**Who it is for**
- Spraying contractors and farm co-operatives treating small, uneven plots. Two people drive out in a pickup, spray all day, and repair the machine themselves.

**Product**
- A folding agricultural spraying quadcopter drone, 20 litres.
- 300 a year.

**Flying**
- Carries 20 L (20 kg) of spray.
- Plan on 8.8 kW in laden hover while spraying. One pack gives at least 5 minutes of that with a fifth left.
- Full thrust at least 1.5 times take-off weight.
- At most 35 kg with battery, tank empty.

**Spraying**
- At least 7 L/min in all, in an even band at least 4 m wide.
- No dripping when spraying stops.
- Tank comes out for washing without tools.

**Transport and ground**
- Ready to fly: within 2.4 x 2.4 m.
- Folded: within 1.3 x 0.9 x 0.9 m, by hand, without tools. One careless movement must not release an arm.
- Stands full on a 15 degree slope.
- Takes a firm landing, full, at three times its weight over four feet.

**Sensing**
- Sees obstacles ahead, follows the ground, and sends the pilot a forward picture.

**Must fit**
- Our 14-cell pack: 51.8 V, 22 Ah, 8 kg, 176 x 106 x 250 mm, plug on a side arm, one corner cut off. Swapped without tools.

**Surroundings**
- Pesticide, dust, 45 °C, hosed down daily.

**Repair**
- A broken propeller blade is changed at the field's edge with hand keys in 15 minutes.

**Cost**
- Works cost under US$4,500 without the pack.

**Our shop and suppliers**
- Machining, sheet metal, casting, extrusion, tube work, plastics and rubber moulding, composites, printing, electronics and harness assembly, much of it with subcontractors.

---

**What a full tank asks of each rotor**

I estimate 31.5 kg with the pack. With 20 kg of spray that is 51.5 kg, and I size for 52.5 kg to leave a kilogram for growth. Each rotor then lifts 52.5 × 9.81 / 4 = 129 N in hover.

Propeller size trades power against span. The rotors stand on a square of 1,228 mm with 872 mm propellers. That leaves 356 mm between discs and spans 2,100 mm. A 1,090 mm propeller would need about a fifth less ideal power. With the same gap it would span 1,090 + 356 + 1,090 = 2,536 mm, over the limit, and its longer arm would load the folding joint more. I keep 872 mm.

I estimate 3,300 rpm and 4.9 N·m in hover. Full thrust is 225 N at 4,400 rpm, where torque grows with speed squared to 4.9 × (4,400/3,300)² = 8.7 N·m. A direct-drive motor kit, 96 mm across the stator and wound for 100 rpm/V, gives 6 N·m lasting and 11 peak. There is no reducer. Two 6001 bearings carry the shaft. The controller is rated 80 A, 120 A peak, against 38 A in hover and about 90 A at full thrust.

**Where 20 litres can sit**

The liquid must stay near the middle, or the trim moves as the tank empties. Slinging the tank under the frame is simplest. With the lower deck at 432 mm and the tank's floor at 223 mm, a 246 × 270 mm body holds only 14 L there. So the tank drops through the frame: a wide head rests on rubber pads on the upper deck and the body hangs below. It holds about 23 L. The battery stands behind it and the electronics lie in front. The rear rotors still carry about 6% more than the mean.

The frame is two 3 mm aluminium decks, 50 mm apart inside, bolted through box beams and the hinge blocks. At full thrust an arm puts about 225 × 0.625 / 0.053 = 2.7 kN into each deck. Carbon plates would be lighter, but the cost target favours laser-cut 6061. I spend carbon on the arms, where a 40 × 36 mm tube weighs 200 g against about 350 g in aluminium.

**Getting two arms past each other**

Each rotor is 548 mm from its fold pin, and front and rear joints are 563 mm apart. On vertical pins, both arms of a side would want the same space. I lean the pins 20 degrees: rear arms rise as they fold forward, and front arms sink as they fold back. After 131 degrees they lie about 160 mm apart in height, each in a rubber-lined cradle and held by a buckled strap. The strap hangs from one of the cradle's screws, and in flight it is buckled on itself. The rear arms fold first.

**A joint that stays shut**

A plain locking pin is cheap, but 0.1 mm of play across the 46 mm joint becomes 1.1 mm at the rotor. I use a lever that draws the joint together and passes 3 degrees over dead centre. Its hardened roller runs on a hardened dowel, and an eccentric pin sets the pull to about 4.5 kN, for about 120 N at the lever's end.

Thrust makes 225 × 0.507 = 114 N·m at the joint. The arm and motor's own mass, at 1.75 g, takes off about 19, leaving 95. I estimate that the joint's pads stay shut to 100. A sprung button must be pressed before the lever lifts. The sleeve is 7075-T6 because the locking lip is small; the block is 6061-T6. One sleeve serves all four corners, while blocks come in two hands because their roots lie level.

**Blades that fold and can be replaced**

A blade pulls outward with about 3.5 kN at full thrust. It is moulded in glass-filled nylon over a stainless bush, which turns on a 15 mm post. The two posts end in spigots seated in a top plate, so the plate ties them by form. An O-ring gives the pivot friction.

**From filler to droplets**

The rotomoulded tank falls to a sump with a shut-off valve. From there liquid passes a strainer, pump, flow meter and one solenoid valve a side, then goes through the rear arms to two spinning discs under the rear rotors. I prefer discs to a nozzle boom, which would have to fold too.

A 100 mm disc at 12,000 rpm has a rim speed of 63 m/s. Throwing 4 L/min takes 0.067 × 63² = 266 W, or 0.21 N·m; the motor gives 0.23 lasting. The bought pump is rated 8 L/min at 3.5 bar, and I estimate the lines at 2.8 bar. The heads tilt by hand and are clamped by wing screws; the camera tilts against friction washers.

**Shells, legs and leads**

Canopy, trays and tail cover are moulded in ASA. Thermoforming would need cheaper tools but leaves no screw bosses. One tray mould serves nose and tail, so the tail tray carries a camera notch that it doesn't use.

The legs are bent 22 × 1.5 mm aluminium tube on a 487 mm track. A landing at three times weight puts 386 N on a foot, about 100 mm to the side of its socket's mouth: 38.6 N·m on a section modulus of 464 mm³ is 83 MPa. Crossbars tie the legs and carry an obstacle radar in front and a terrain radar behind. The camera hangs under the nose.

Two 35 mm² leads carry 170 A from the pack to a potted distribution board; peak draw is about 380 A on a 400 A plug. Motor leads run inside the arms. At each hinge a 16 mm loom wraps the knuckle at 18.5 mm radius, so folding draws 18.5 × 2.29 = 42 mm. Loops in the nose and waves in ducts beside the tank supply it.

**Building and mending it**

The lower deck comes first, with the board, beams and hinge blocks, then the upper deck. Trays, legs and finished arms follow, and looms are laid before the duct walls close. Canopy, tail cover, pump, tank, propellers and pack go on last. To change a blade, two M4 screws and two M6 bolts free the top plate, and the blade lifts off.

**Check against the brief**

- 20 L: met, about 23 L of room.
- 5 minutes: met by calculation; 51.8 × 22 × 0.8 / 8,800 h = 6.2 minutes at the planned 8.8 kW.
- Thrust: not shown yet. 900 / 515 = 1.75, but air at 45 °C is about 9% thinner than at 15 °C, which would leave 1.58, and 4,400 rpm alone takes 44 V from a sagging pack. Thrust has to be measured hot on a part-used pack; if it falls short, the motor needs a faster winding.
- 35 kg: met on the 31.5 kg estimate; weigh the first aircraft.
- 7 L/min: met on ratings, 8 L/min.
- 4 m band: to be tested.
- No dripping: missed. The hoses beyond the valves may still drain a little, so the valves must move out to the jets. Another lead through each rear arm and a larger hood over each disc motor have to be worked out for that.
- Tank without tools: met. Shut the valve, pull hose and plug, ease four thumb screws and slide two latches.
- Spread size: met, 2.1 × 2.1 m.
- Folded size: met, about 1.07 × 0.72 × 0.75 m, front blades trailing.
- Folding by hand, with two movements to release an arm, spread or folded: met. The cradle alone would let a folded arm go at one pull of about 30 N, so the strap's buckle has to be opened first.
- Slope: met, about 25 degrees to the rear with the centre of mass taken at 450 mm.
- Landing: the plain tube passes, 83 MPa against about 240 MPa yield. Its drilled ends, bends and sockets have to be worked out; the whole gear is to be drop tested.
- Sensing: units fitted; range to be tested. Past about 21 degrees up, the camera's top would touch the nose tray, so the corners of its fork stop it at about 18.
- Pack: fits with 0.5 mm a side, under a thumb latch: met.
- Heat, chemicals and hosing: to be tested.
- Blade in 15 minutes: to be tested.
- Cost: not costed; the parts list has to be priced at 300 a year against US$4,500. Aluminium decks, the shared tray mould and common sleeves serve it.

The weak spots are my own trades. The joint has only 5% in hand at full thrust, and a disc motor about 10% at 4 L/min. Every part of the joint must hold 1.5 × 95 = 143 N·m, as aircraft parts should, and its pads must stay shut at 95; both have to be worked out and load-tested, and may add weight. Seal drag and heat eat into the disc motor's margin, so it must be proved at 4 L/min and 45 °C or replaced by a stronger one. The pump may not prime with under 3.5 L in the tank; how much lower it must hang has to be worked out. Four rotors leave no spare if one fails, so the flight controller is set to hold the aircraft inside a set area, and the crew let nobody into it or within falling distance of its edge. The motor branches have no separate fuses, and in flight the motors stop only by radio. Each branch needs a slow fuse that carries the controller's 120 A peak, as one that opened in flight would bring the aircraft down, yet opens before its 6 mm² leads burn; its rating and its place on the board have to be worked out. On a lost link the flight controller is set to land and stop the motors. Friction alone holds the stowed blades; if they swing out on a road trial, they need a strap.

I haven't drawn the valves' move or the motor fuses into the model that follows. They and the joint hold up its release.

design.py (build123d, millimetres) builds the pieces and their assembly, and ends with product, the parts list, where each made piece names the folder of its shop programs. Its other words: bodies: what moves as one, the first standing still; joins: how the copies of a body hold; joints: a tree, each at 0 in the pose drawn; stops: copies that meet at the end of a range; springs: their two ends; cables: drawn only; order: each copy with the way it comes from, and how far; show: about six seconds of the product at work; bends: pressed aside as the other moves; carries: the load of its use; yearly: how many are made in a year; spec: the ratings, loads, sizes and flows of such a product; drives: what moves each axis; tools: tool points with their payload; balances: it walks, flies, swims or balances; tolerances: datums, sizes and fits that matter, by piece. Part 1 of 5:

FILE: design.py
"""Folding agricultural spraying quadcopter, 20 litres. The nose points to -y; the aircraft's left is +x."""
import functools
import math

from build123d import *


# ---------------------------------------------------------------- layout
ROTOR_XY = 614  # each rotor axis from the middle, along x and along y
ARM_Z = 460  # the arm tubes' axes over the floor
ARM_ANGLE = 41  # between an arm and the x axis
ARM_LENGTH = 507  # from the hinge's joint face to the rotor axis
HINGE_ROLL = 20  # the fold pins lean: front arms sink as they fold, rear arms rise
FOLD = 131  # travel of an arm
CORNERS = {"front right": (-1, -1), "front left": (1, -1), "rear right": (-1, 1), "rear left": (1, 1)}
ROLLS = (HINGE_ROLL, 180 - HINGE_ROLL, 180 + HINGE_ROLL, -HINGE_ROLL)
ROTOR_HEADINGS = (135, 48, 67, 131)  # where the first blade of each rotor points
ROTOR_HANDS = (-1, 1, 1, -1)  # 1 turns anticlockwise from above
LEAD_IN = 0.5  # chamfer at the mouth of a seat
WAVE_T = 0.5  # wave washers DIN 137, as they are squeezed
CLEAR = {3: 3.4, 4: 4.5, 5: 5.5, 6: 6.6}  # clearance holes, ISO 273 medium

# ---------------------------------------------------------------- centre frame
FRAME_H = 50  # between the decks
DECK_T = 3
LOWER_Z = ARM_Z - FRAME_H / 2 - DECK_T  # underside of the lower deck
UPPER_Z = ARM_Z + FRAME_H / 2 + DECK_T  # top of the upper deck
DECK_X, DECK_Y = 167, 280  # half sizes
DECK_CORNER = [(DECK_X, 190, 20), (163, 252, 8), (135, DECK_Y, 8)]
WELL_X, WELL_Y, WELL_CHAMFER = 126, 137, 16  # opening for the tank
HATCH, CABLE_SLOT = (124, 84), (146, 20)  # opening over the distribution board, and the way for the modules' leads
BEAM_W, BEAM_WALL = 15, 2  # box tube 50 x 15 x 2
SIDE_BEAM_L, CROSS_BEAM_L = 320, 250
SIDE_BEAM_X, CROSS_BEAM_Y = DECK_X - BEAM_W / 2, DECK_Y - 2 - BEAM_W / 2
SIDE_BOLTS, CROSS_BOLTS = (-150, -45, 45, 150), (-105, 105)  # along the beams
SPACER = (6, 10, FRAME_H - BEAM_WALL)  # round each bolt in a beam: bore, outside, length
CLINCH = {3: (4.2, 6.3, 1.5), 4: (5.4, 7.9, 2), 5: (6.4, 8.7, 2)}  # self-clinching nuts: hole, body, height
STANDOFF_HOLE, GROMMET_HOLE = 4.2, 20  # for standoffs M3 and grommets 20 x 15
GROMMETS = [(side * x, y) for x, y in ((82, -188), (134, -134), (134, 134)) for side in (-1, 1)]  # in the lower deck: leads of the nose, hoses, leads of the tail
DUCT_T, DUCT_H, DUCT_WING = 1, FRAME_H - 0.2, 18  # a wall on each side of the well shuts the cables in beside the beam: sheet, height, reach round the well's corners
DUCT_FLANGE, DUCT_TAB, DUCT_SCREWS = (7, 236), 15, [(135, -111), (135, 111)]  # its flanges lie on both decks: width, length; the tabs for its screws
CRADLE_Y, CRADLE_T, CRADLE_WEB = 100, 14, 3
CRADLE_SEAT, CRADLE_R = (83.6, 54.4), 26  # the notch: out from the beam, and off the arms' level
CRADLE_SLOPE, LINER_T, LINER_W = 13, 5, 6  # the way an arm comes in; the rubber that grips it
LINER_CATCH = (10, 2.5, 4)  # a bead on each jaw, which the arm is pushed past: out from the seat, height, radius
CRADLE_TIP, CRADLE_TOP, CRADLE_SHELF = 99, 87, 26
RIVET_NUT = (6, 7.2, 10.5)  # M4, countersunk: body, head, length
CRADLE_FOOT, CRADLE_BOLTS = (4, 44, 40), (-14, 14)  # thick, high, wide; bolts along the beam
CRADLE_STRAP, STRAP_BUCKLE = (12, 1.5, 145), (16, 22, 6, 66)  # the strap that keeps a folded arm in: width, thickness, how far it hangs when buckled on itself; its buckle: width, height, depth, place

# ---------------------------------------------------------------- shells
SHELL_WALL, SHELL_DRAFT = 2.5, 2
RIM_Z, TRAY_Z, TAIL_Z = 473, 425, 498  # seam between the shells, floor of the trays, top of the tail cover
SHELL_BACK, NOSE_Y = 140, 320  # from the middle to a shell's open end and to its tip
SHELL_PLAN = [(177, 120), (175.5, 190), (172.5, 250), (167, 279), (152, 299), (120, 311), (60, 318)]  # half width, distance from the middle
CANOPY_ROWS = [(335, 488, 0, 4), (300, 500, 1, 5), (260, 512, 4, 4), (210, 525, 7, 2), (160, 534, 8, 1), (125, 537, 8, 1)]  # distance, crown, depth of the scoops, fall to the sides
CANOPY_BAND, CANOPY_LIP, CANOPY_EDGE = 60, (160, 143, 9), (486, 0.175, 28)  # half width of the raised band; the rear lip's foot, crest and height; the bevel's foot, slope and rise
CANOPY_BOSSES = [(x * side, y) for x, y in ((84, -152), (100, -236)) for side in (-1, 1)]
CANOPY_INSERT, CANOPY_GUIDE = (5, 8), (4.3, 10)  # its screws come from under the lower deck, through guide tubes, into inserts
TRAY_EDGE, TRAY_PANEL, TRAY_NOTCH = 7, (96, 68, 467, 3), (64, 53, 440, 270)  # edge radius; recess: half widths, top, depth; camera notch: half widths, top, end
TRAY_BOSSES = [(x * side, y) for x, y in ((136, -266), (142, -152)) for side in (-1, 1)]
TAIL_BOSSES = [(x * side, y) for x, y in ((138, -152), (130, -244)) for side in (-1, 1)]
TAIL_WELL = (117, 258)  # opening round the battery
AERIAL_AT, AERIAL_D, AERIAL_L = (147, -277), 7, 92

# ---------------------------------------------------------------- tank
TANK_WALL = 3
TANK_SEAT_Z, TANK_STEP_Z, TANK_WAIST = UPPER_Z + 6, LOWER_Z - 5, 12  # underside of the head, the step 2 under the latches and its width
TANK_Y, TANK_MID = 135, 20  # front and rear faces; the highest section, where the mould parts
TANK_ROWS = [(-TANK_Y, 548, 10, 8, 6, 157, 108, 230), (-121, 561, 10, 7, 4, 169, 121, 223), (-108, 564, 10, 8, 4, 171, 123, 223), (-45, 577, 8, 9, 10, 172, 123, 223), (TANK_MID, 583, 6, 9, 12, 173, 123, 223),
             (65, 581, 6, 9, 12, 172, 123, 223), (108, 574, 6, 9, 12, 170, 123, 223), (121, 571, 6, 9, 12, 164, 121, 223), (TANK_Y, 558, 6, 9, 11, 152, 108, 230)]  # y; height of the channel; ridge over it; valley and shoulder under the ridge; half width of head and body; bottom
TANK_CHANNEL = (62, 77, 126)  # half width of its floor, of its ridges and of the valleys beside them
TANK_SUMP, TANK_FALLS = 44, (0.5, 1, 2, 7, 10, 8, 3, 1.5, 0.5)  # the floor falls to the valve: half width of its middle, and how far in each row
TANK_NOTCH = (46, 274, 44)  # room for the pump's inlet, open downward so that the tank lifts out: width, top, depth
TANK_PANEL = (67, 36, 254, 400, 5)  # front recesses: middle, width, from, to, depth
TANK_DIMPLE = (42, 380, 6, 1.2)  # a pair on the front: place, size, depth
FILLER_AT, FILLER_TILT = (163, TANK_MID, 597), 33  # middle of the cap's top
NECK_D, NECK_BORE, NECK_L = 102, 84, 68
NECK_PITCH, NECK_START, NECK_THREAD = 6, 135, (-19.5, 2.5, 1.75)  # the angle at which the thread starts; its start, height and turns
CAP_BORE, CAP_GROOVE, CAP_RELIEF = 98, (103.2, 1.7, 0.5), (-5, -13)  # the cap's thread: root, width there, and half its play
CAP_D, CAP_H, CAP_WALL, CAP_FLUTES, GASKET_T = 119, 22, 3, 16, 2
VENT_AT, VENT_D, VENT_H = (-131, 96, 568), 27, 15
SUMP_Z = TANK_ROWS[4][-1] - TANK_FALLS[4]
VALVE_AT, LEVEL_AT = (0, TANK_MID), (-30, TANK_MID)  # in the sump
OUTLET_FITTING, LEVEL_FITTING = (20, 30, 16, 26, 6), (12, 20, 13, 17, 5)  # bulkheads, put in through the filler: thread, flange, reach under the floor; the nut's flats and height
FITTING_PITCH, FITTING_PLAY, FITTING_FLANGE, FITTING_SQUEEZE, OUTLET_BORE = 1.5, 0.5, 3, 0.3, 12  # each flange squeezes a flat FKM seal on the tank's floor
VALVE_DROP, VALVE_PLUG, VALVE_END, VALVE_BORE, VALVE_SOCKET = 26, (24, 14), 40, 9, (26, 7.5)  # its run under the floor; the plug's place and size; the outlet's floor; its threaded socket: size, mouth
LATCH_SCREWS = [(138, -22), (138, 22)]  # thumb screws
LATCH, LATCH_TRAVEL = (113.5, 148, 68), 12.5  # from, to, length; it slides clear of the well
PAD = (18, 200, 137)  # rubber strips under the head: width, length, x

# ---------------------------------------------------------------- arm hinge: x along the arm from the joint face, z along the pins
TUBE_D, TUBE_WALL, TUBE_FROM, TUBE_PLAY = 40, 2, 12, 0.05  # the tube is ground under its seats by the play
TUBE_SCREW_X, TUBE_SCREW_HOLE, TUBE_SCREW_SEAT = 23, 3.1, (6, 0.25)  # two screws through the sleeve clock and keep the tube; their spot faces
HEAD_W, HEAD_L, HEAD_FILLET, CABLE_BORE, CABLE_MOUTH = 46, 61, 5.5, 32, 1.5
ROOT_W, ROOT_L, ROOT_WAY = 52, 146, (32, 42)
LEG_BOLTS, ROOT_BOLTS = [(-82, 21), (-138, 21)], [(-118, -21), (-138, -21)]
FOLD_PIN, FOLD_PIN_D, KNUCKLE_R = (-40, -33), 8, 8.5
KNUCKLE_H, FORK_GAP = 23.8, 26  # the sleeve's knuckle, with a bush flange on each face, and the fork for it
LOOM_D, LOOM_SADDLE, LOOM_SLOT = 16, 10.5, (-53, -9)  # the sleeved loom wraps round the knuckle's back as the arm folds; the block is open to its bore there: end, floor
LOOM_TIE = (-14, 5, 7)  # a tie in the knuckle pushes the loom back as the arm spreads: place, hole, depth
FORK_SAW, LEVER_SAW = (63, -47), (36, 17)  # disc cutters for the fork and for the lever's pocket: size, last place
FLANGE_L, SLEEVE_L = 15, 77
SLEEVE_LUG, SLEEVE_SCREWS, SLEEVE_SLIT = (33, 16, 24), [(37, -28), (62, -28)], (2, 50, 45)  # lugs: reach, height, start; slit: width, saw, its last place
LEVER_PIN, LEVER_PIN_D, LUG_R, LEVER_W, LEVER_GAP = (-6.5, 29.5), 6, 6.5, 32, 32.4  # the pin is a hardened dowel ISO 8734 m6
DOWEL_GRIP, LOCK_PLAY = 0.02, 0.03  # the dowels' holes are reamed under size; play of the lock's running fits
LEVER_IN, LEVER_OUT, LEVER_ROOF, LEVER_L, LEVER_TAIL = 23.5, 38, 2, 125, 16
LEVER_FLANK = [(-20, LEVER_W / 2 + 1), (36, LEVER_W / 2 + 1), (86, LEVER_TAIL / 2, 20), (LEVER_L + 5, LEVER_TAIL / 2)]
PIN_GROOVE = (-HEAD_W - 1, 0.8, 6)  # for an E-clip DIN 6799 6: place, width, bottom
LEVER_OPEN, LEVER_SWING = 60, 108  # frees the arm; as far as it goes
BUSH = (8, 10, 9.5, 15, 1)  # flanged plain bush: bore, outside, length, flange and its thickness
LIP, STRIKE_D, STRIKE_REACH, STRIKE_ANGLE = (10.5, 35.5), 8, 14.5, 2  # the sleeve's lip: front, top; a hardened dowel in it, as seen from the lever's pin
ROLLER_D, ROLLER_W, OVER_CENTRE, LOCK_SET = 10, 16, 3, 0.045  # degrees past dead centre; as it is set, the roller is drawn into the strike
ROLLER_PIN, ROLLER_THROW, ROLLER_FLAT = (8, 7, 6), 0.4, (1.5, 11.3)  # holes for its head, eccentric journal and tip; the flat on its head: off the axis, lower end
ROLLER_SCREWS, ROLLER_SCREW_L = [(-2.4, 13), (2.4, 13)], 6  # two set screws bear on the flat, one on each side of the axis: they turn the pin, and lock it both ways
JOINT_PADS, JOINT_RELIEF = (11, 15), 0.5  # the block bears on the sleeve only at both corners of the lever's side: the pads' inner edges
CATCH_AT, CATCH_D, CATCH_NECK, CATCH_SEAT, CATCH_TRAVEL = (50, 28), 6, 3, 7, 3  # a sprung button across the lever is the safety catch
CATCH_Z = (17.5, 5.2, 0.6, -4, -11.5, -13)  # its top, both ends of its neck, the spring's seats, and the seat of its clip
CATCH_SPRING = (0.5, 5.5, 4, 10)  # wire, outside, active coils, free length
KEEPER, KEEPER_SLOT, KEEPER_RAMP, KEEPER_POCKET, KEEPER_CLEAR = (13, 34.3, 3), 3.4, 2.5, 4, 0.7  # a keyhole lug on the sleeve, whose ramp pushes the button aside: length, top, thickness

# ---------------------------------------------------------------- motor: x outward along the arm, z over the tube's axis
CLAMP_FROM, CLAMP_TO, CLAMP_R = -48, 50, 23
SADDLE_W, SADDLE_Z = 38, 24
RAIL_FROM, RAIL_TO, RAIL_W, RAIL_Z, RAIL_T, RAIL_NECK, CLAMP_SLIT = -44, 26, 32, -35, 5, 16, 3
CLAMP_WINDOWS, CLAMP_WINDOW = (-23, 23), (9, -6, 13)  # places; width, from, to
CLAMP_SCREWS, CLAMP_SCREW_Z, CAP_SCREW_X = (-36, -11, 21), -26, 39
CLAMP_HOLES, CLAMP_HOLE_D, RAIL_NOTCHES, RAIL_NOTCH = (-9, 9), 3.2, (-27, 7), (8, 2)  # holes in both sides; notches in the rail's edges: places; width, depth
SADDLE_SCREWS = [(x, y) for x in (-40, 8) for y in (-14.5, 14.5)]
LEAD_HOLE = (25, 16)  # place and size of the way from the tube into the case
END_CAP_L, END_CAP_SPIGOT, END_CAP_RIBS = 16, 16, 8
CASE_FROM, CASE_TO, CASE_W, CASE_TOP, CASE_WALL, CASE_FLOOR, LID_T = -81, 43, 62, 44, 2.5, 4, 3
MOTOR_Z = CASE_TOP + LID_T
MOTOR_SCREWS, MOTOR_SCREW_SEAT = [(x, y) for x in (-25, 25) for y in (-27, 27)], (14, 9, 3)  # their heads lie in notches under the case: length, width, depth
GUARD_SCREWS, GUARD_TO, GUARD_H, GUARD_T = [(-73, -25), (-73, 25)], -56, 11, 2.5
GUARD_TONGUE, PHASE_D, PHASE_GRIP = (-49, 24, 2), 3.5, 0.2  # the guard reaches under the bell and clamps the phase wires to the lid: end, width, roof
PHASE_X, PHASE_YS, PHASE_TOP = -70, (-7, 0, 7), 37  # their sockets in the controller, under the guard
CONTROLLER, CONTROLLER_EAR = (-74, 14, 42, 14), 2  # from, to, width, height
CONTROLLER_SCREWS = [(x, y) for x in (-50, 0) for y in (-24.5, 24.5)]
LUG_AT, LUG_TURN, LUG, TERMINAL_Z = (26, 3.9), 140, (14, 8, 1.2, 5.6, 8.5), 38  # an angled lug ends each supply lead, and passes the bush: reach, palm, its thickness, barrel, its length
BUS_SOCKET = (6, 0, 38)  # in the controller, for the signal lead
CARRIER_D, CARRIER_T, CARRIER_VENTS = 86, 7, (46, 12, 6)  # flange; lightening holes: circle, size, number
STATOR_D, STATOR_BORE, STATOR_Z, STATOR_H, STATOR_TEETH = 96, 64, 58, 25, 36  # size 9625
BEARING, BEARING_SPLIT, BEARING_Z, BEARING_GRIP = (12, 28, 8), 17.1, (53, 76), 0.025  # 6001 with C3 clearance; its seats stay tight to 95 C
SHAFT_PLAY, PRELOAD_WASHER = 0.01, (12.1, 17, 0.8)  # the shaft slides into the inner rings, and a wave washer presses it the way of the thrust
BELL_D, RING_BORE, RING_Z, BELL_Z, BELL_RIM, BELL_TOP, MAGNETS = 104, 101, 56, 86, 94, 96, 42
BELL_ROOF, BELL_CELLS = 87, 92  # underside of the bell, and top of the fan's cells
BELL_SLOTS, BELL_SLOT = 16, (20, 4, 87.5, 5)  # cooling slots: cutter, height, underside, depth
SHAFT_END, SHAFT_HEAD = 50, (20, 3, 16)  # head: diameter, height; seat in the bell
SHAFT_GROOVE = (BEARING_Z[0] - 1.1, 1.1, 11.5)  # for a circlip DIN 471 12: place, width, bottom
HOLDER_W, HOLDER_D, HOLDER_FLANGE, HOLDER_SEAT, HOLDER_TOWER = 26, 52, 3, 103, 36
HOLDER_PANEL = (14, 104, 11, 3, 25)  # recess in each side: run, underside, height, depth, cutter
HOLDER_SCREWS = [(x, y) for x in (-10, 10) for y in (-18, 18)]
BLADE_PIVOT, BLADE_ROOT_R, BLADE_ROOT_T, WASHER_T = 40, 21, 14, 1
PLATE_T, PLATE_SCREWS, PLATE_SLOTS = 3, [(0, -6), (0, 6)], (16, 16, 9)  # slots: place, length, width
BLADE_POST, BLADE_PLAY, BLADE_SEAT = 15, 0.2, 30  # the holder's posts, a blade's end play on them, and the bosses under them
POST_SPIGOT, POST_SPIGOT_L, POST_SPIGOT_PLAY = 14, 1.5, 0.05  # each post ends in a bored seat of the plate, which ties the two against the blades' pull
BLADE_BUSH, BUSH_PLAY, BUSH_COLLAR = 17, 0.06, (19, 4)  # a steel bush is moulded into the root: outside; play on the post; the collar that keys it, diameter and height
BLADE_RING, BLADE_GROOVE = (20, 2.5), (10, 13.3, 1.9)  # an O-ring under the lower washer sets the friction; its groove: radii, depth
BLADE_HUB, BLADE_RIM_T = 13, 12  # the root's hub, on which the washers bear: radius; the root's thickness at its rim
BLADE_RECESS = (16.2, 15.4, 58)  # in the root's top, and again in its underside: radius, half width in the shank, end
BLADE_WEB, BLADE_RAMP, BLADE_RIB, BLADE_RIB_PITCH = 3.6, (30, 0.045), 2.4, 8  # the web between the two; where each floor starts to run out, and its slope; three ribs along them keep the walls even
BLADE_FOLD, STOW_TURN = 90, 8  # each way; stowed rear blades point a little outboard, past the filler
BLADE_Z = HOLDER_SEAT + WASHER_T + BLADE_ROOT_T / 2
PLATE_Z = HOLDER_SEAT + 2 * WASHER_T + BLADE_ROOT_T + BLADE_PLAY
BLADE_ROWS = [(42, 20.5, -20.5, 0.1, -0.1, 13), (58, 20.4, -20.4, 1.2, -0.4, 12), (74, 20.6, -21, 4.9, -3.5, 9.2), (92, 21.6, -25, 7.6, -7.8, 6.4), (112, 23, -32, 9.5, -11.5, 5.4), (140, 25, -36, 10.2, -10.8, 4.6), (170, 25, -34, 10.2, -8, 4.1),
              (220, 25, -29, 10, -4, 4), (280, 24, -21, 9, -1, 3.7), (340, 23, -13, 8, 2, 3.3), (390, 20, -7, 7.5, 3.5, 2.6), (418, 17, -3, 7, 4.2, 2.1), (436, 9, -1, 6.2, 4.8, 1.5)]  # radius; leading and trailing edge across, and in height; thickness

# ---------------------------------------------------------------- atomiser: z over its pivot
ATOMISER_AT, ATOMISER_TILT = (0, 0, -73), (-103, 85)
FORK_W, FORK_R, FORK_T, CHEEK_GAP = 48, 25, 3, 2
FORK_SCREWS = [(x, y) for x in (-15, 15) for y in (-11, 11)]
HOSE_HOLE, HOSE_NOTCH, SWIVEL_SLOT = 14, 18, (14, -20)  # hose and lead drop through a bush, and bend about the pivot in the swivel's slot: width, floor
PIVOT_D, PIVOT_WASHER, WING_TURN = 8, (30, 2), -35
SWIVEL_BORE, SWIVEL_FLOOR, STEM_PILOT = 24, -18, 2.3
STEM_SEAL, SPRAY_LINES = (12, 1.1, 2), [(6, -3.5), (4, 4)]  # a rubber plug shuts the swivel's bore, and stands over the slot's floor to shed water: length, squeeze and width of its ribs; hose and lead in it: size, place
SWIVEL_R, STEM_D, STEM_WALL, STEM_TOP, STEM_END, SPIGOT_L = 22, 36, 2, -46, -148, 24
HOOD_D, HOOD_CONE, HOOD_END, HOOD_WALL, HOOD_SCREW_R = 63, -178, -217, 2.5, 27
CAN_TOP, HOOD_SEAT = HOOD_END + 1.5, HOOD_END + 4.5  # the can's pilot, and the floor of the screws' grooves
CAN_STEP, CAN_D, CAN_BORE, CAN_END, CAN_FLOOR = -238, 58, 49, -266, 6
STEM_SCREWS = (STEM_TOP - SPIGOT_L / 2, STEM_END + SPIGOT_L / 2)  # each spigot is bonded, and has a screw from either side
SPINNER, SPINNER_SCREWS, SEAL = (32, 60, 6), (-11, 11), (6, 12, 4)  # disc motor: diameter, length, shaft; lip seal
FEED_AT, JET, JET_ROOM = (-21.5, 0), (10, 17, 2.5), 11  # the jet that feeds the disc: body, height, key; the groove for it in the can's wall
DRAINS, DRAIN_D = [(10, -18), (10, 18)], 4  # in the can's floor
DISC_D, DISC_Z, DISC_T, DISC_HUB, DISC_RIBS = 100, -278, 2, 7, 24
HUB_D, HUB_HEXAGON, HUB_BORE, DISC_BOSS = 10, (13, 1.5, 4), (2.51, 2.02), (20, 5.5)  # a steel hub is moulded in; its hexagon: flats, from, to; its bore: radius, flat; the boss round it

# ---------------------------------------------------------------- landing gear
LEG_D, LEG_WALL, LEG_BEND, LEG_LEAN = 22, 1.5, 48, 19.4  # the legs lean out along their arms
SOCKET_FLANGE, SOCKET_FLOOR, SOCKET_MOUTH, SOCKET_R, SOCKET_BOLT, SOCKET_EAR_CUT = 10, 7, 36, 15, 24, 17
FOOT_R, FOOT_L, FOOT_Y, FOOT_EAR, FOOT_EAR_T, FOOT_SCREW, FOOT_SLIT = 22, 42, 232, 27, 16, 20.5, 2
FOOT_HOLES = (-13, 13)  # along the skid
BAR_D, BAR_WALL, BAR_Z, BAR_FROM = 18, 1.5, 184, 17
TEE_WALL, TEE_H, TEE_L, TEE_EARS, TEE_BOLT, TEE_EAR_T, TEE_GAP = 3, 44, 50, [(25, 16), (18, -17)], 42, 10.5, 1.6
RADAR_SIZE, RADAR_FACE, RADAR_DROP, RADAR_SCREW = (68, 68, 22), 38, 6, (-24, -14)  # the face ahead of the crossbar and its middle under it; the side screw from the bar's axis
RADAR_CLAMP_X, RADAR_CLAMP_T, RADAR_PINCH, RADAR_LUG, RADAR_WHIP = 36, 8, 17, 14, 56

# ---------------------------------------------------------------- camera, pump, battery, avionics
CAMERA_PIVOT, CAMERA_SIZE, CAMERA_FACE, CAMERA_DROP, LAMP_X = (0, -281, 408), (100, 34, 28), 39, 5, 34
CAMERA_HUMP = (29, 20, 4)  # on its top: half widths, height
WINDOW_D, LENS_D, LAMP_CUP, LED_D = 16, 12, (3, 2), 4  # the lens stands in a bezel; each lamp is a cup round its diode: radius of its floor, depth
CAMERA_TILT = (-17.9, 103)  # its fork stops it before its top meets the tray
CAMERA_FORK, CAMERA_SCREWS = (36, 2, -234, -256), [(0, -240), (0, -250)]  # width, sheet, from, to
PUMP_Y, PUMP_Z, PUMP_FOOT = -174, (226, 243, 270, 338), (94, 262, 328)  # axis; bowl cap, head, motor, top; foot plate: width, from, to
PUMP_D, PUMP_FOOT_T, PUMP_OUTLET, STUB_D = 62, 4, (0, -16), 15.9  # the vent's stub is a little larger than its grommet's bore
PUMP_RIBS, PUMP_INLET = (3, 11, 19), (54, 254, 236)  # ribs on its flanks; an elbow behind the head: reach, level, mouth
PUMP_THREAD = (54, 2, 6)  # between motor, head and bowl: size, pitch, length
PUMP_SCREWS = [(x, z) for x in (-41, 41) for z in (268, 278, 290, 322)]
HANGER_Y, HANGER_T, HANGER_W, HANGER_SCREWS = -139, 3, 36, [(-10, -160), (10, -160)]
METER_AT, METER_SIZE, METER_SCREWS, METER_DROP = (0, -204), (30, 32, 22), (-21, 21), 14
SOLENOID_X, SOLENOID, SOLENOID_COIL, SOLENOID_SCREWS = 54, 20, (22, 26), [(-5, -15), (5, -15)]  # a valve on each side of the meter: place, body, coil
DRIVER_AT, DRIVER, DRIVER_FINS, DRIVER_SCREWS = (143, -74), (28, 44, 52), (8, 1.6, 9), (-27, 27)  # under the deck's edge, in the rotors' wash; its fins: height, thickness, number
SUPPLY_PLUG, MOTOR_PLUG, SIGNAL_PLUG, PLUG_REACH = 13, 9, 5, (10, 12)  # sealed round plugs; how far they stand in and out
DRIVER_SOCKETS = {"supply": (SUPPLY_PLUG, -5, -26), "left disc": (MOTOR_PLUG, -6.5, -12), "right disc": (MOTOR_PLUG, 6.5, -12), "pump": (MOTOR_PLUG, -6.5, -40), "bus": (SIGNAL_PLUG, 9, -22),
                  "left valve": (SIGNAL_PLUG, 9, -30), "right valve": (SIGNAL_PLUG, 9, -38), "meter": (SIGNAL_PLUG, 4, -45), "level": (SIGNAL_PLUG, 9, -14)}  # size and place; the last is in the rear face
PUSH_IN = 12  # depth of the hoses' push-in ports
BATTERY, BATTERY_Y, BATTERY_PLAY, BATTERY_KEY = (176, 106, 250), 201, 0.5, 16  # one corner is cut off, so that it goes in one way only
BATTERY_Z = UPPER_Z - BATTERY[2]
GUIDE_T, GUIDE_L, GUIDE_LEDGE, GUIDE_FLANGE, GUIDE_WINDOW, GUIDE_SCREWS = 2, 100, 40, 17, (60, 140), [(100, -32), (100, 32)]
SLAM_AT, SLAM_SCREWS, SLAM_TRAVEL = (91, 234), [(12, -16), (12, 16)], 8  # the battery's sprung latch on the upper deck
SOCKET_AT, MAIN_SOCKET, SOCKET_TOP, SOCKET_BOTTOM = (104, 170), (18, 38, 25), 12, -30  # main socket: across, along, ears
MAIN_PLUG, MAIN_FUNNEL = (12, 32, 16), 2  # the socket's mouth: across, along, depth; its lead-in
BOARD, BOARD_Y, BOARD_Z = (116, 72, 3.2), -198, LOWER_Z + 13
BOX, BOX_WALL, BOX_Z, BOX_EARS, RESIN_Z = (124, 80, 14), 2, LOWER_Z + 8, [(x, y) for x in (-66, 66) for y in (-27, 27)], BOARD_Z + 8  # the board is potted in it
MAIN_POLES, MAIN_HOLE = [(11, 21), (-11, 21)], 8.5  # plus and minus, for 35 mm2
OUTLETS = {"front right": (-42, -27, -90), "front left": (42, -27, -90), "rear right": (-49, 20, 180), "rear left": (49, 20, 0),
           "Power module": (-13, -27, 90), "Spray driver": (13, -27, 90)}  # sockets on the board, and the way that their plugs' leads leave
FUSE_PEGS, FUSE_PEG_D, FUSE_HOLDER = [(-21, -8), (0, -8)], 2.4, (6, 20)  # holders for two blade fuses
CAPACITORS, CAPACITOR_D, DIODE_AT, DIODE = [(x, -8) for x in (-50, -36, 30, 44)], 12.5, (30, 21), (5.5, 17, 4.4)
OUTLET, OUTLET_PITCH, OUTLET_HOLE, PLUG_HEAD = (13, 24, 15), 12, 4, 12
MODULES = {"Flight controller": (0, 31, 70, 36, 16, 6), "Bus hub": (-54, 28, 34, 30, 16, 10),
           "Power module": (-42, -30, 36, 34, 13, 4), "Radio receiver": (42, -30, 36, 34, 12, 5)}  # place and size on the avionics plate, and sockets
COMPASS = (28, 26, 16)  # behind the radar, far from the main current: width, reach, height
GNSS = (0, -31, 38, 12)
SHELF, SHELF_SCREWS = (156, 104, 2), [(x, y) for x in (-68, 68) for y in (-46, 46)]  # avionics plate

UP = (Align.CENTER, Align.CENTER, Align.MIN)
DOWN = (Align.CENTER, Align.CENTER, Align.MAX)
CUT = Mode.SUBTRACT
FLIP = Rot(180, 0, 0)


def sin(degrees):
    return math.sin(math.radians(degrees))


def cos(degrees):
    return math.cos(math.radians(degrees))


def tan(degrees):
    return math.tan(math.radians(degrees))


def outline(points, plane=Plane.XY):
    """A polygon on a plane; a third number rounds that corner."""
    area = sum(p[0] * q[1] - p[1] * q[0] for p, q in zip(points, [*points[1:], points[0]]))
    with BuildSketch(plane) as sketch:
        Polygon(*[p[:2] for p in (points if area > 0 else points[::-1])], align=None)
        for radius in sorted({p[2] for p in points if len(p) > 2}):
            fillet([sketch.vertices().sort_by_distance((*p[:2], 0))[0] for p in points if len(p) > 2 and p[2] == radius], radius)
    return sketch.sketch


def mirrored(half):
    """The points of a half outline and their images across the second axis."""
    return [*half, *[(-p[0], *p[1:]) for p in half[::-1]]]


def section(points):
    """The (radius, z) section of a round piece."""
    return outline(points, Plane.XZ)


def lead_in(d, size=LEAD_IN):
    """The chamfer at the mouth of a hole that runs down from the present locations."""
    Cone(d / 2, d / 2 + size, size, align=DOWN, mode=CUT)


def blend(t):
    """Rises smoothly from 0 to 1."""
    t = min(max(t, 0), 1)
    return t * t * (3 - 2 * t)


def between(rows, at):
    """The row at a place between the rows of a table."""
    rows = sorted(rows)
    a, b = next(((a, b) for a, b in zip(rows, rows[1:]) if at <= b[0]), rows[-2:])
    return [u + (v - u) * (at - a[0]) / (b[0] - a[0]) for u, v in zip(a, b)]


# ---------------------------------------------------------------- where things stand
HEADINGS = [math.degrees(math.atan2(y * sin(ARM_ANGLE), x * cos(ARM_ANGLE))) for x, y in CORNERS.values()]
MOTORS = [Pos(x * ROTOR_XY, y * ROTOR_XY, ARM_Z) * Rot(0, 0, heading) for (x, y), heading in zip(CORNERS.values(), HEADINGS)]
ARMS = [motor * Pos(-ARM_LENGTH, 0, 0) for motor in MOTORS]
HINGES = [arm * Rot(roll, 0, 0) for arm, roll in zip(ARMS, ROLLS)]
STRIKE_AT = (LEVER_PIN[0] + STRIKE_REACH * cos(STRIKE_ANGLE), LEVER_PIN[1] + STRIKE_REACH * sin(STRIKE_ANGLE))
ROLLER_REACH = STRIKE_REACH * cos(OVER_CENTRE) + math.sqrt(((STRIKE_D + ROLLER_D) / 2 - LOCK_SET) ** 2 - (STRIKE_REACH * sin(OVER_CENTRE)) ** 2)
ROLLER_AT = (LEVER_PIN[0] + ROLLER_REACH * cos(STRIKE_ANGLE - OVER_CENTRE), LEVER_PIN[1] + ROLLER_REACH * sin(STRIKE_ANGLE - OVER_CENTRE))
ROLLER_PIN_AT = (ROLLER_AT[0], ROLLER_AT[1] + ROLLER_THROW)
SIDES = [1 if cos(roll) > 0 else -1 for roll in ROLLS]  # 1 where the lever lies on the arm's +y side
ROTORS = [Pos(motor.position) * Rot(0, 0, heading) for motor, heading in zip(MOTORS, ROTOR_HEADINGS)]
LUGS = [Pos(LUG_AT[0], side * LUG_AT[1], TERMINAL_Z) * Rot(0, 0, side * LUG_TURN) for side in (1, -1)]  # plus and minus, in a motor's coordinates
TERMINALS = [lug * Pos(LUG[0], 0, 0) for lug in LUGS]
ATOMISERS = [motor * Pos(ATOMISER_AT) for motor in MOTORS[2:]]
FILLER = Pos(FILLER_AT) * Rot(0, FILLER_TILT, 0)
TANK_PORTS = [Pos(*VALVE_AT, SUMP_Z) * FLIP, Pos(*LEVEL_AT, SUMP_Z) * FLIP, Pos(VENT_AT)]  # z points out of the tank
PORT_HOLES = (OUTLET_FITTING[0] + FITTING_PLAY, LEVEL_FITTING[0] + FITTING_PLAY, GROMMET_HOLE)
FLANGE_Z = FITTING_SQUEEZE - TANK_WALL - GASKET_T  # where a bulkhead bears on its seal, along its port
VALVE = Pos(*VALVE_AT, SUMP_Z - VALVE_DROP)


def point(place, *at):
    return tuple(round(v, 3) for v in (place * Pos(*at)).position)


def way(place, *along):
    return tuple(round(v, 5) for v in (place * Pos(*along)).position - place.position)


def deck_holes(holes):
    """Where holes of the hinge blocks fall on the decks."""
    return [point(arm, x, side * y, 0)[:2] for arm, side in zip(ARMS, SIDES) for x, y in holes]


SOCKET_X, SOCKET_SPAN = (LEG_BOLTS[0][0] + LEG_BOLTS[1][0]) / 2, LEG_BOLTS[0][0] - LEG_BOLTS[1][0]
SOCKETS = [arm * Pos(SOCKET_X, side * LEG_BOLTS[0][1], LOWER_Z - ARM_Z) * Rot(0, -LEG_LEAN, 0) for arm, side in zip(ARMS, SIDES)]  # z up the leg


def on_leg(k, z):
    """The point of a leg's axis at a height."""
    return Vector(point(SOCKETS[k], 0, 0, (z - LOWER_Z) / cos(LEG_LEAN)))


SKID_X = on_leg(3, FOOT_R).X
BAR_X, BAR_Y, _ = on_leg(3, BAR_Z)
TEE_ANGLE = math.degrees(math.acos(sin(LEG_LEAN) * cos(ARM_ANGLE)))  # between a leg and its crossbar
TEES = [Plane(on_leg(k, BAR_Z), (-x, 0, 0), Vector(-x, 0, 0).cross(Vector(way(SOCKETS[k], 0, 0, 1)))).location for k, (x, y) in enumerate(CORNERS.values())]
BEAM_BOLTS = [(side * SIDE_BEAM_X, y) for side in (-1, 1) for y in SIDE_BOLTS] + [(x, end * CROSS_BEAM_Y) for end in (-1, 1) for x in CROSS_BOLTS]
FRAME_BOLTS = deck_holes(ROOT_BOLTS) + BEAM_BOLTS
BOARD_POSTS = [(x, BOARD_Y + y) for x, y in BOX_EARS]
ON_BOARD = {name: Pos(x, BOARD_Y + y, BOARD_Z + BOARD[2]) * Rot(0, 0, turn) for name, (x, y, turn) in OUTLETS.items()}
SLAM_HOLES = [(SLAM_AT[0] + x, SLAM_AT[1] + y) for x, y in SLAM_SCREWS]
TRAY_SCREWS = [(end * x, end * y) for end in (1, -1) for x, y in TRAY_BOSSES]
TAIL_SCREWS = [(-x, -y) for x, y in TAIL_BOSSES]
LATCH_HOLES = [(side * x, y) for side in (1, -1) for x, y in LATCH_SCREWS]
GUIDE_HOLES = [(side * x, BATTERY_Y + y) for side in (1, -1) for x, y in GUIDE_SCREWS]
DUCT_HOLES = [(side * x, side * y) for side in (1, -1) for x, y in DUCT_SCREWS]
VALVE_HOLES = [(side * SOLENOID_X + x, METER_AT[1] + y) for side in (-1, 1) for x, y in SOLENOID_SCREWS]
DRIVER_HOLES = [(DRIVER_AT[0], DRIVER_AT[1] + y) for y in DRIVER_SCREWS]
METER_HOLES = [(METER_AT[0], METER_AT[1] + y) for y in METER_SCREWS]
SHELF_HOLES = [(x, BOARD_Y + y) for x, y in SHELF_SCREWS]
SOCKET_HOLES = [(SOCKET_AT[0], SOCKET_AT[1] + end * MAIN_SOCKET[2]) for end in (-1, 1)]
LOWER_NUTS = {5: FRAME_BOLTS, 4: TRAY_SCREWS + LATCH_HOLES + GUIDE_HOLES + HANGER_SCREWS, 3: CAMERA_SCREWS + METER_HOLES + VALVE_HOLES + DRIVER_HOLES}
UPPER_NUTS = {5: [], 4: TAIL_SCREWS + SLAM_HOLES, 3: SHELF_HOLES + SOCKET_HOLES}
DECK_NUTS = {d: [Pos(x, y, LOWER_Z) * FLIP if d == 5 else Pos(x, y, LOWER_Z + DECK_T) for x, y in LOWER_NUTS[d]] + [Pos(x, y, UPPER_Z - DECK_T) * FLIP for x, y in UPPER_NUTS[d]]
             for d in CLINCH}  # each on the face away from its screw's head
WINDOWS = [Pos(x, -CAMERA_FACE - out, -CAMERA_DROP - down) * Rot(90, 0, 0) for x, out, down in ((0, 2, 2), (-LAMP_X, 0, 0), (LAMP_X, 0, 0))]  # in the camera's coordinates
CAMERA_CHEEKS = [Pos(CAMERA_PIVOT) * Rot(0, side * 90, 0) * Pos(0, 0, CAMERA_FORK[0] / 2) for side in (-1, 1)]
BLADES = [rotor * Rot(0, 0, turn) * Pos(BLADE_PIVOT, 0, 0) for rotor in ROTORS for turn in (0, 180)]
BLADE_NAMES = [f"{'Anticlockwise' if hand > 0 else 'Clockwise'} blade-{2 * ROTOR_HANDS[:k].count(hand) + n}" for k, hand in enumerate(ROTOR_HANDS) for n in (1, 2)]
FOLD_PINS = [hinge * Pos(*FOLD_PIN) * Rot(90 - 90 * side, 0, 0) for hinge, side in zip(HINGES, SIDES)]  # z points up
CRADLES = [Plane((x * DECK_X, y * CRADLE_Y, ARM_Z), (x, 0, 0), (0, -x * y, 0)).location for x, y in CORNERS.values()]  # upside down at the front
CRADLE_SCREWS = [cradle * Pos(CRADLE_FOOT[0], 0, -x * z) * Rot(0, 90, 0) for cradle, (x, _) in zip(CRADLES, CORNERS.values()) for z in CRADLE_BOLTS]  # the second of each pair holds a strap too
STRAPS = [screw * Rot(0, 0, 90 - 90 * y) for screw, (_, y) in zip(CRADLE_SCREWS[1::2], CORNERS.values())]  # y points up
FEET = [Pos(x * SKID_X, y * FOOT_Y, FOOT_R) * Rot(90, 0, 0) for x, y in CORNERS.values()]
TEE_FACES = [Rot(90 - 90 * x * y, 0, 0) for x, y in CORNERS.values()]  # turns z away from the aircraft's middle
TEE_EAR_SCREWS = [tee * Pos(x, y) * face * Pos(0, 0, TEE_EAR_T / 2) for tee, face in zip(TEES, TEE_FACES) for x, y in TEE_EARS]
TEE_BOLTS = [tee * Pos(TEE_BOLT, 0) * face * Pos(0, 0, BAR_D / 2 + TEE_WALL + 0.5) for tee, face in zip(TEES, TEE_FACES)]
SOCKET_BOLTS = [socket * Pos(0, 0, -SOCKET_BOLT) * Rot(90, 0, 0) * Pos(0, 0, SOCKET_R - 1) for socket in SOCKETS]
FOOT_SCREWS = [foot * Pos(0, FOOT_SCREW, z) * Rot(0, 90 * x, 0) * Pos(0, 0, FOOT_EAR_T / 2) for foot, (x, _) in zip(FEET, CORNERS.values()) for z in FOOT_HOLES]
RADARS = [Pos(0, -BAR_Y, BAR_Z), Pos(0, BAR_Y, BAR_Z) * Rot(90, 0, 0)]  # one looks ahead; the other looks down from the rear crossbar
RADAR_CLAMPS = [radar * Plane.YZ.offset(side * (RADAR_CLAMP_X + RADAR_CLAMP_T / 2)).location for radar in RADARS for side in (-1, 1)]
AERIALS = [Pos(side * AERIAL_AT[0], AERIAL_AT[1], TRAY_Z) for side in (-1, 1)]
PUMP, METER = Pos(0, PUMP_Y, 0), Pos(*METER_AT, LOWER_Z)
METER_PORTS = [*[(Pos(side * METER_SIZE[0] / 2, 0, -METER_DROP) * Rot(0, side * 90, 0), 6) for side in (-1, 1)], (Pos(0, 0, -METER_SIZE[2]) * FLIP, 12)]  # place and hose
SOLENOIDS = [METER * Pos(side * SOLENOID_X, 0, 0) for side in (-1, 1)]
SOLENOID_PORTS = [Pos(side * SOLENOID / 2, 0, -METER_DROP) * Rot(0, side * 90, 0) for side in (-1, 1)]
DRIVER_PLACE = Pos(*DRIVER_AT, LOWER_Z)
DRIVER_PORTS = {name: Pos(x, end * DRIVER[1] / 2, z) * Rot(-90 * end, 0, 0) for name, (_, x, z) in DRIVER_SOCKETS.items() for end in [1 if name == "level" else -1]}  # z points out of each
SHELF_TOP = UPPER_Z + SHELF[2]
ON_SHELF = {name: Pos(x, BOARD_Y + y, SHELF_TOP) for name, (x, y, *_) in (MODULES | {"Satellite receiver": GNSS}).items()}


# ================================================================ shells
def shell_plan(z, inset, slope=0):
    """The outline that all four shells share, at a height; it is widest at the seam, and may rise toward the middle of the aircraft."""
    half = [(x, -y) for x, y in SHELL_PLAN]
    guide = Edge.make_spline([Vector(*p) for p in [*half, (0, -NOSE_Y), *mirrored(half)[len(half):]]])
    points = []
    for k in range(33):
        at = guide.position_at(k / 32)
        high = z + slope * (at.Y + NOSE_Y)
        at += guide.tangent_at(k / 32).cross(Vector(0, 0, inset + abs(high - RIM_Z) * tan(SHELL_DRAFT)))
        points.append(Vector(at.X, at.Y, z + slope * (at.Y + NOSE_Y)))
    return Face(Wire([Edge.make_spline(points, parameters=list(range(33))), Edge.make_line(points[-1], points[0])]))


def canopy_top(y, inset):
    """Section of the canopy's top at a distance from the middle: a raised band between two scoops, which rise to a lip at the rear."""
    crown, scoop, fall = [sum(between(CANOPY_ROWS, y + d)[k] for d in (-20, -10, 0, 10, 20)) / 5 for k in (1, 2, 3)]
    foot, crest, lip = CANOPY_LIP
    scoop -= lip * blend((foot + inset / 2 - y - inset) / (foot - crest))
    points = [Vector(x, -y, crown - inset - fall * (x / DECK_X) ** 2 - scoop * blend((abs(x) - CANOPY_BAND + inset / 3) / 14)) for x in range(-189, 190, 7)]
    corners = [points[-1], Vector(points[-1].X, -y, RIM_Z - 20), Vector(points[0].X, -y, RIM_Z - 20), points[0]]
    return Face(Wire([Edge.make_spline(points, parameters=list(range(len(points)))), *[Edge.make_line(a, b) for a, b in zip(corners, corners[1:])]]))


def shell_end(inset, side):
    """All that lies behind a shell's end wall, which leans in from the seam."""
    lean = 100 * tan(SHELL_DRAFT)
    return outline([(-SHELL_BACK - inset + lean, RIM_Z - side * 100), (-SHELL_BACK - inset - lean, RIM_Z + side * 100), (0, RIM_Z + side * 100), (0, RIM_Z - side * 100)], Plane.YZ)


@functools.cache
def canopy_body(inset=0):
    """The canopy as a solid; with an inset, the room in it."""
    start, slope, rise = CANOPY_EDGE
    shoulder = start - 0.4 * inset
    with BuildPart() as body:
        loft([shell_plan(RIM_Z - inset, inset - 2 * inset * tan(SHELL_DRAFT)), shell_plan(shoulder, inset, slope), shell_plan(shoulder + 3, inset + 1.2, slope), shell_plan(shoulder + rise, inset + rise - 3, slope)], ruled=True)
        loft([canopy_top(y, inset) for y in range(109, 333, 7)], mode=Mode.INTERSECT)
        extrude(shell_end(inset, 1), 200, both=True, mode=CUT)
    return body.part

def arm_notches(floor, mouth):
    """Room for both hinge blocks in a shell's wall, between two heights."""
    draft = abs(mouth - floor) * tan(SHELL_DRAFT + 1)
    with BuildPart() as notches:
        for arm, side in zip(ARMS[:2], SIDES):
            corners = [(-side * (ROOT_W / 2 + 1), floor), (side * (ROOT_W / 2 + 5), floor), (side * (ROOT_W / 2 + 5 + draft), mouth), (-side * (ROOT_W / 2 + 1 + draft), mouth)]
            extrude(outline([(y, z - ARM_Z) for y, z in corners], Plane(arm * Plane.YZ.offset(-82).location)), 45, both=True)
    return notches.part


def open_end(floor, rim):
    """All that lies behind the open end of a tray or the tail cover, which leans in from the seam."""
    with BuildPart() as end:
        extrude(outline([*[(-SHELL_BACK - abs(z - RIM_Z) * tan(2 * SHELL_DRAFT) * side, z) for z, side in ((rim, -1), (floor, 1))], (0, floor), (0, rim)], Plane.YZ), 200, both=True)
    return end.part


def canopy_notches():
    with BuildPart() as notches:
        add(arm_notches(UPPER_Z + 3, RIM_Z - 1))
        extrude(outline(mirrored([(DECK_X + 2, RIM_Z - 1), (DECK_X + 1, UPPER_Z + 1)]), Plane.XZ.offset(SHELL_BACK)), 8, both=True)  # the end wall clears the upper deck
    return notches.part


def make_canopy():
    with BuildPart() as bosses:  # for screws from below
        with Locations(*[(x, y, UPPER_Z) for x, y in CANOPY_BOSSES]):
            Cone(4.7, 5.25, 60, align=UP)
            Cylinder(CANOPY_INSERT[0] / 2, CANOPY_INSERT[1], align=UP, mode=CUT)
            Cone(2.3, 1.75, 60, align=UP, mode=CUT)
        add(canopy_body(SHELL_WALL / 2), mode=Mode.INTERSECT)
    with BuildPart() as canopy:
        add(canopy_body())
        add(canopy_body(SHELL_WALL), mode=CUT)
        add(canopy_notches(), mode=CUT)
        add(bosses.part)
    return canopy.part


@functools.cache
def tray_body(inset=0):
    """A tray as a solid, with the recessed panel and the camera's notch; with an inset, the room in it."""
    foot, head, top, depth = TRAY_PANEL
    wide, narrow, high, end = TRAY_NOTCH
    with BuildPart() as panel:
        extrude(outline(mirrored([(foot + 6 + inset, TRAY_Z - 10), (head + inset, top + inset, 6)]), Plane.XZ.offset(end)), 80)
        loft([shell_plan(TRAY_Z - 20, inset + depth), shell_plan(RIM_Z, inset + depth)], mode=CUT)
    with BuildPart() as body:
        loft([shell_plan(TRAY_Z + inset, inset), shell_plan(RIM_Z + inset, inset - 2 * inset * tan(SHELL_DRAFT))])
        fillet(body.faces().sort_by(Axis.Z)[0].edges().sort_by(SortBy.LENGTH)[-1], TRAY_EDGE - inset)
        add(panel.part, mode=CUT)
        loft([outline(mirrored([(wide + 8 + inset, z - 22), (narrow + inset, z + inset)]), Plane.XZ.offset(y)) for y, z in ((NOSE_Y + 3, high), (end - 9, TRAY_Z - 3))], mode=CUT)
    return body.part


@functools.cache
def make_tray():
    with BuildPart() as tray:
        add(tray_body())
        add(tray_body(SHELL_WALL), mode=CUT)
        add(open_end(TRAY_Z - 1, RIM_Z + 2), mode=CUT)
        add(arm_notches(LOWER_Z - 2, RIM_Z + 1), mode=CUT)
        opening = [(130, -130), (130, -178, 6), (166.5, -222, 6), (166.5, -258, 6)]  # for legs, pump and battery cage
        extrude(outline(mirrored(opening), Plane.XY.offset(TRAY_Z - 1)), 7, mode=CUT)
        with Locations(*[(x, y, TRAY_Z + 1) for x, y in TRAY_BOSSES]):
            Cone(4.8, 4.5, LOWER_Z - TRAY_Z - 1, align=UP)
        with Locations(*[(x, y, TRAY_Z) for x, y in TRAY_BOSSES]):
            Cylinder(CLEAR[4] / 2, 20, mode=CUT)
        with Locations(*[(side * AERIAL_AT[0], AERIAL_AT[1], TRAY_Z) for side in (-1, 1)]):
            Cylinder(CLEAR[6] / 2, 10, mode=CUT)
    return tray.part


@functools.cache
def tail_body(inset=0):
    with BuildPart() as body:
        loft([shell_plan(RIM_Z - inset, inset - 2 * inset * tan(SHELL_DRAFT)), shell_plan(TAIL_Z - 5 - 0.4 * inset, inset), shell_plan(TAIL_Z - inset, 5 + 0.4 * inset)], ruled=True)
        with Locations(*[(x, y, UPPER_Z + SHELL_WALL - inset) for x, y in TAIL_BOSSES]):  # wells for the screws
            Cone(4.4 + inset, 4.9 + inset, 15, align=UP, mode=CUT)
    return body.part


def make_tail_cover():
    """Drawn as the canopy stands, and turned round in place."""
    with BuildPart() as cover:
        add(tail_body())
        add(tail_body(SHELL_WALL), mode=CUT)
        add(open_end(TAIL_Z + 1, RIM_Z - 2), mode=CUT)
        extrude(outline(mirrored([(TAIL_WELL[0], -100), (TAIL_WELL[0], -TAIL_WELL[1], 12)]), Plane.XY.offset(UPPER_Z)), 15, mode=CUT)
        add(arm_notches(UPPER_Z + 3, RIM_Z - 1), mode=CUT)
        with Locations(*[(x, y, UPPER_Z) for x, y in TAIL_BOSSES]):
            Cylinder(CLEAR[4] / 2, 10, mode=CUT)
    return cover.part


# ================================================================ tank
def helical(profile, start, turns):
    """A section at the filler's axis, swept along its right-hand thread from a height."""
    with BuildPart() as turn:
        with BuildLine() as path:
            Helix(NECK_PITCH, turns * NECK_PITCH, NECK_D / 2, center=(0, 0, start))
        sweep(section([(r, start + z) for r, z in profile]), path.line, is_frenet=True)
    return Rot(0, 0, NECK_START) * turn.part


def neck_thread():
    start, high, turns = NECK_THREAD
    half, foot, crest, draft = 0.6 + (high + 0.5) * tan(30), NECK_D / 2 - high - 0.5, NECK_D / 2 - 0.08, 0.08
    return helical([(foot, -half), (crest + draft, -0.6), (crest - draft, 0.6), (foot, half)], start, turns)


def tank_section(y, top, rise, dip, fall, head, body, bottom, sump, spread=0):
    floor, ridge, valley = TANK_CHANNEL
    waist, crest, step, seat = body - TANK_WAIST, top + rise, TANK_STEP_Z - spread, TANK_SEAT_Z + spread
    half = [(TANK_SUMP, bottom - sump), (body - 16, bottom, 8), (body, bottom + 13, 8), (body, step, 4), (waist, step, 2), (waist, seat, 3), (head, seat, 7),
            (head, crest - fall - 30, 12), (head - 16, crest - fall, 8), (valley, crest - dip, 20), (ridge, crest, 8), (floor, top, 6)]
    return outline(mirrored(half), Plane.XZ.offset(-y))


@functools.cache
def tank_body(inset=0):
    """The tank as a solid; with an inset, the room in it."""
    sections = []
    for k, (y, *sizes) in enumerate(TANK_ROWS):
        step = min(k, len(TANK_ROWS) - 1 - k, 3)  # rows near the ends move in along y, as the chamfers lean
        shift, shrink = ((1, 0.42), (0.55, 0.9), (0.45, 1), (0, 1))[step]
        outer = tank_section(y - math.copysign(shift * inset, y), *sizes, TANK_FALLS[k], (1 - shrink) * inset)
        sections.append(offset(outer, -shrink * inset) if inset else outer)
    middle, width, low, high, depth = TANK_PANEL
    mouth, r = -CAP_WALL - GASKET_T * 0.8 - inset, NECK_D / 2 - NECK_THREAD[1] - inset
    with BuildPart() as neck:
        revolve(section([(0, mouth), (r, mouth, 3.3 - inset / 2), (r, -CAP_H - 0.1 * inset), (r + 3.5, -CAP_H - 16 - 0.4 * inset), (r + 7.5, -CAP_H - 19 - 0.5 * inset), (r + 7.5, -NECK_L), (0, -NECK_L)]), Axis.Z)
        if not inset:
            add(neck_thread())
    with BuildPart() as notch:
        with BuildSketch(Plane.XZ.offset(TANK_Y + 1 - inset)):
            with Locations((0, TANK_NOTCH[1] - 50)):
                RectangleRounded(TANK_NOTCH[0] + 1.7 * inset, 100 + 1.7 * inset, 16 + 0.85 * inset)
        extrude(amount=-TANK_NOTCH[2], taper=3)
        fillet(notch.faces().sort_by(Axis.Y)[-1].edges(), 5 + inset)
        if inset:
            extrude(notch.faces().sort_by(Axis.Y)[0], inset)
    with BuildPart() as body:
        loft(sections[:3], ruled=True)
        loft(sections[2:-2])
        loft(sections[-3:], ruled=True)
        for side in (-1, 1):
            with BuildSketch(Plane.XZ.offset(TANK_Y + 1 - inset)):
                with Locations((side * middle, (low + high) / 2)):
                    RectangleRounded(width + 2 + 0.8 * inset, high - low + 2 + 0.8 * inset, 11 + 0.4 * inset)
            extrude(amount=-depth - 1, taper=45, mode=CUT)
        x, z, size, deep = TANK_DIMPLE
        with Locations(*[Pos(side * x, inset - TANK_Y, z) * Rot(90, 0, 0) for side in (-1, 1)]):
            Cone(size / 2 - deep + 0.4 * inset, size / 2 + 0.4 * inset, deep, align=DOWN, mode=CUT)
        add(notch.part, mode=CUT)
        add(neck.part.moved(FILLER))
        x, y, z = VENT_AT  # a level seat for the vent
        extrude(outline([(x - 45, y - 15 - 0.4 * inset), (x + 15 + 0.4 * inset, y - 15 - 0.4 * inset, 8), (x + 15 + 0.4 * inset, TANK_Y + 5), (x - 45, TANK_Y + 5)], Plane.XY.offset(z - inset)), 25, taper=-45, mode=CUT)
    return body.part


def make_tank():
    with BuildPart() as tank:
        add(tank_body())
        add(tank_body(TANK_WALL), mode=CUT)
        with Locations(FILLER):
            Cylinder(NECK_BORE / 2, 12, align=DOWN, mode=CUT)
        for port, size in zip(TANK_PORTS, PORT_HOLES):
            with Locations(port):
                Cylinder(size / 2, 10, mode=CUT)
    return tank.part


def cap_moulding():
    """The top is at z = 0. A fluted grip stands round the inner skirt."""
    r, bore = CAP_D / 2, CAP_BORE / 2
    with BuildPart() as cap:
        revolve(section([(0, 0), (r - 0.4, 0, 1.5), (r, -CAP_H), (r - 3, -CAP_H), (r - 3.5, -CAP_WALL), (bore + 4.6, -CAP_WALL), (bore + 4.4, -CAP_H), (bore + 0.18, -CAP_H), (bore, -CAP_WALL), (0, -CAP_WALL)]), Axis.Z)
        with Locations((0, 0, -CAP_H)), PolarLocations(r + 16.8, CAP_FLUTES, 180 / CAP_FLUTES):
            Cone(18, 18.5, CAP_H, align=UP, mode=CUT)
    return cap.part


def make_filler_cap():
    """The thread is cut in the moulded skirt, and runs out in a relief."""
    (root, width, play), (top, bottom), bore = CAP_GROOVE, CAP_RELIEF, CAP_BORE / 2 - 0.3
    root, flank = root / 2, (root / 2 - bore) * tan(30)
    with BuildPart() as cap:
        add(cap_moulding())
        for turn in (-1, 0, 1):
            add(helical([(bore, -width / 2 - flank), (root, -width / 2), (root, width / 2), (bore, width / 2 + flank)], NECK_THREAD[0] + play + turn * NECK_PITCH, 1), mode=CUT)
        with Locations((0, 0, top)):
            Cylinder(root + 0.1, top - bottom, align=DOWN, mode=CUT)
        with Locations((0, 0, -CAP_H)):
            Cone(root + 0.1, bore + 0.1, flank, align=UP, mode=CUT)
    return cap.part


def make_cap_gasket():
    with BuildPart() as gasket:
        Cylinder(CAP_BORE / 2 + 0.1, GASKET_T, align=DOWN)
        Cylinder(NECK_BORE / 2, GASKET_T, align=DOWN, mode=CUT)
    return gasket.part


def make_tank_latch():
    """Reaches over the step in the tank's side, and slides back when its thumb screws are eased."""
    near, far, length = LATCH
    with BuildPart() as latch:
        with BuildSketch():
            with Locations(((near + far) / 2, 0)):
                RectangleRounded(far - near, length, 5)
            with Locations(*[(x - LATCH_TRAVEL / 2, y) for x, y in LATCH_SCREWS]):
                SlotOverall(LATCH_TRAVEL + 4, CLEAR[4], mode=CUT)
            with Locations((far - 8, 0)):  # for a finger
                SlotOverall(20, 10, rotation=90, mode=CUT)
        extrude(amount=DECK_T)
    return latch.part


def make_tank_pad():
    with BuildPart() as pad:
        with BuildSketch():
            RectangleRounded(*PAD[:2], 4)
        extrude(amount=TANK_SEAT_Z - UPPER_Z)
    return pad.part


# ================================================================ propeller
def aerofoil(radius, lead, trail, lead_z, trail_z, thick, hand):
    """A cambered section at a radius, about the blade's pivot; near the root it is a full oval."""
    nose, tail = Vector(radius - BLADE_PIVOT, hand * lead, lead_z), Vector(radius - BLADE_PIVOT, hand * trail, trail_z)
    chord = tail - nose
    up = Vector(1, 0, 0).cross(chord).normalized() * -hand
    wing = blend((radius - BLADE_ROWS[1][0]) / 70)
    points = []
    for k in range(-8, 9):
        s = (1 - cos(k * 20)) / (1 - cos(160))
        half = (1 - wing) * (1 - abs(2 * s - 1) ** 4) ** (1 / 2.5) / 2 + wing * 1.3 * math.sqrt(s) * (1 - s)
        points.append(nose + chord * s + up * (math.copysign(thick * half + 0.4 * s, k) + wing * 0.1 * chord.length * s * (1 - s)))
    return Face(Wire([Edge.make_spline(points, parameters=list(range(17))), Edge.make_line(points[-1], points[0])]))


def under_floor(radius, lead, trail, lead_z, trail_z, thick, hand, side):
    """All that lies under a recess's floor at a radius; side 1 is the top."""
    x, slope = radius - BLADE_PIVOT, (lead_z - trail_z) / (lead - trail)
    z = trail_z + side * (BLADE_WEB / 2 + BLADE_RAMP[1] * max(x - BLADE_RAMP[0], 0))
    return Face(Wire.make_polygon([*[(x, hand * y, z + slope * (y - trail)) for y in (-25, 25)], (x, hand * 25, -25), (x, -hand * 25, -25)]))


def blade_recess():
    radius, wide, end = BLADE_RECESS
    with BuildSketch() as plan:
        Circle(radius)
        Rectangle(end, 2 * wide, align=(Align.MIN, Align.CENTER))
        Circle(BLADE_HUB, mode=CUT)
        with GridLocations(0, BLADE_RIB_PITCH, 1, 3):
            Rectangle(end, BLADE_RIB, align=(Align.MIN, Align.CENTER), mode=CUT)
        fillet(plan.vertices().filter_by(lambda v: v.X > 1), 1.5)
    return plan.sketch


def blade(hand):
    """The pivot is at the origin and the blade points along x; hand 1 turns anticlockwise. Its root is an I in section, like a connecting rod's eye.
    The shank rises from it, so that the blade's pull balances most of its lift's moment."""
    half = BLADE_ROOT_T / 2
    face_line = [(BLADE_HUB + 1, half), (BLADE_ROOT_R - 0.2, BLADE_RIM_T / 2)]
    rows = [*[(BLADE_PIVOT - x, 1, 0, 0, 0, 0) for x in (BLADE_ROOT_R, 10)], *BLADE_ROWS[:5]]
    recesses = []
    for face, side, mode in ((Plane.XY, 1, CUT), (Plane(FLIP), -1, Mode.INTERSECT)):
        with BuildPart() as recess:
            for pocket in blade_recess().faces():
                extrude(face.offset(half + 3) * pocket, -BLADE_ROOT_T - 2, taper=1)
            loft([under_floor(*row, hand, side) for row in rows], mode=mode)
        recesses.append(recess.part)
    with BuildPart() as part:
        loft([aerofoil(*row, hand) for row in BLADE_ROWS])
        revolve(section([(0, -half), *[(r, -z) for r, z in face_line], (BLADE_ROOT_R, 0), *face_line[::-1], (0, half)]), Axis.Z)
        add(recesses, mode=CUT)
        Cylinder(BLADE_BUSH / 2, 2 * BLADE_ROOT_T, mode=CUT)
        Cylinder(BUSH_COLLAR[0] / 2, BUSH_COLLAR[1], mode=CUT)
    return part.part
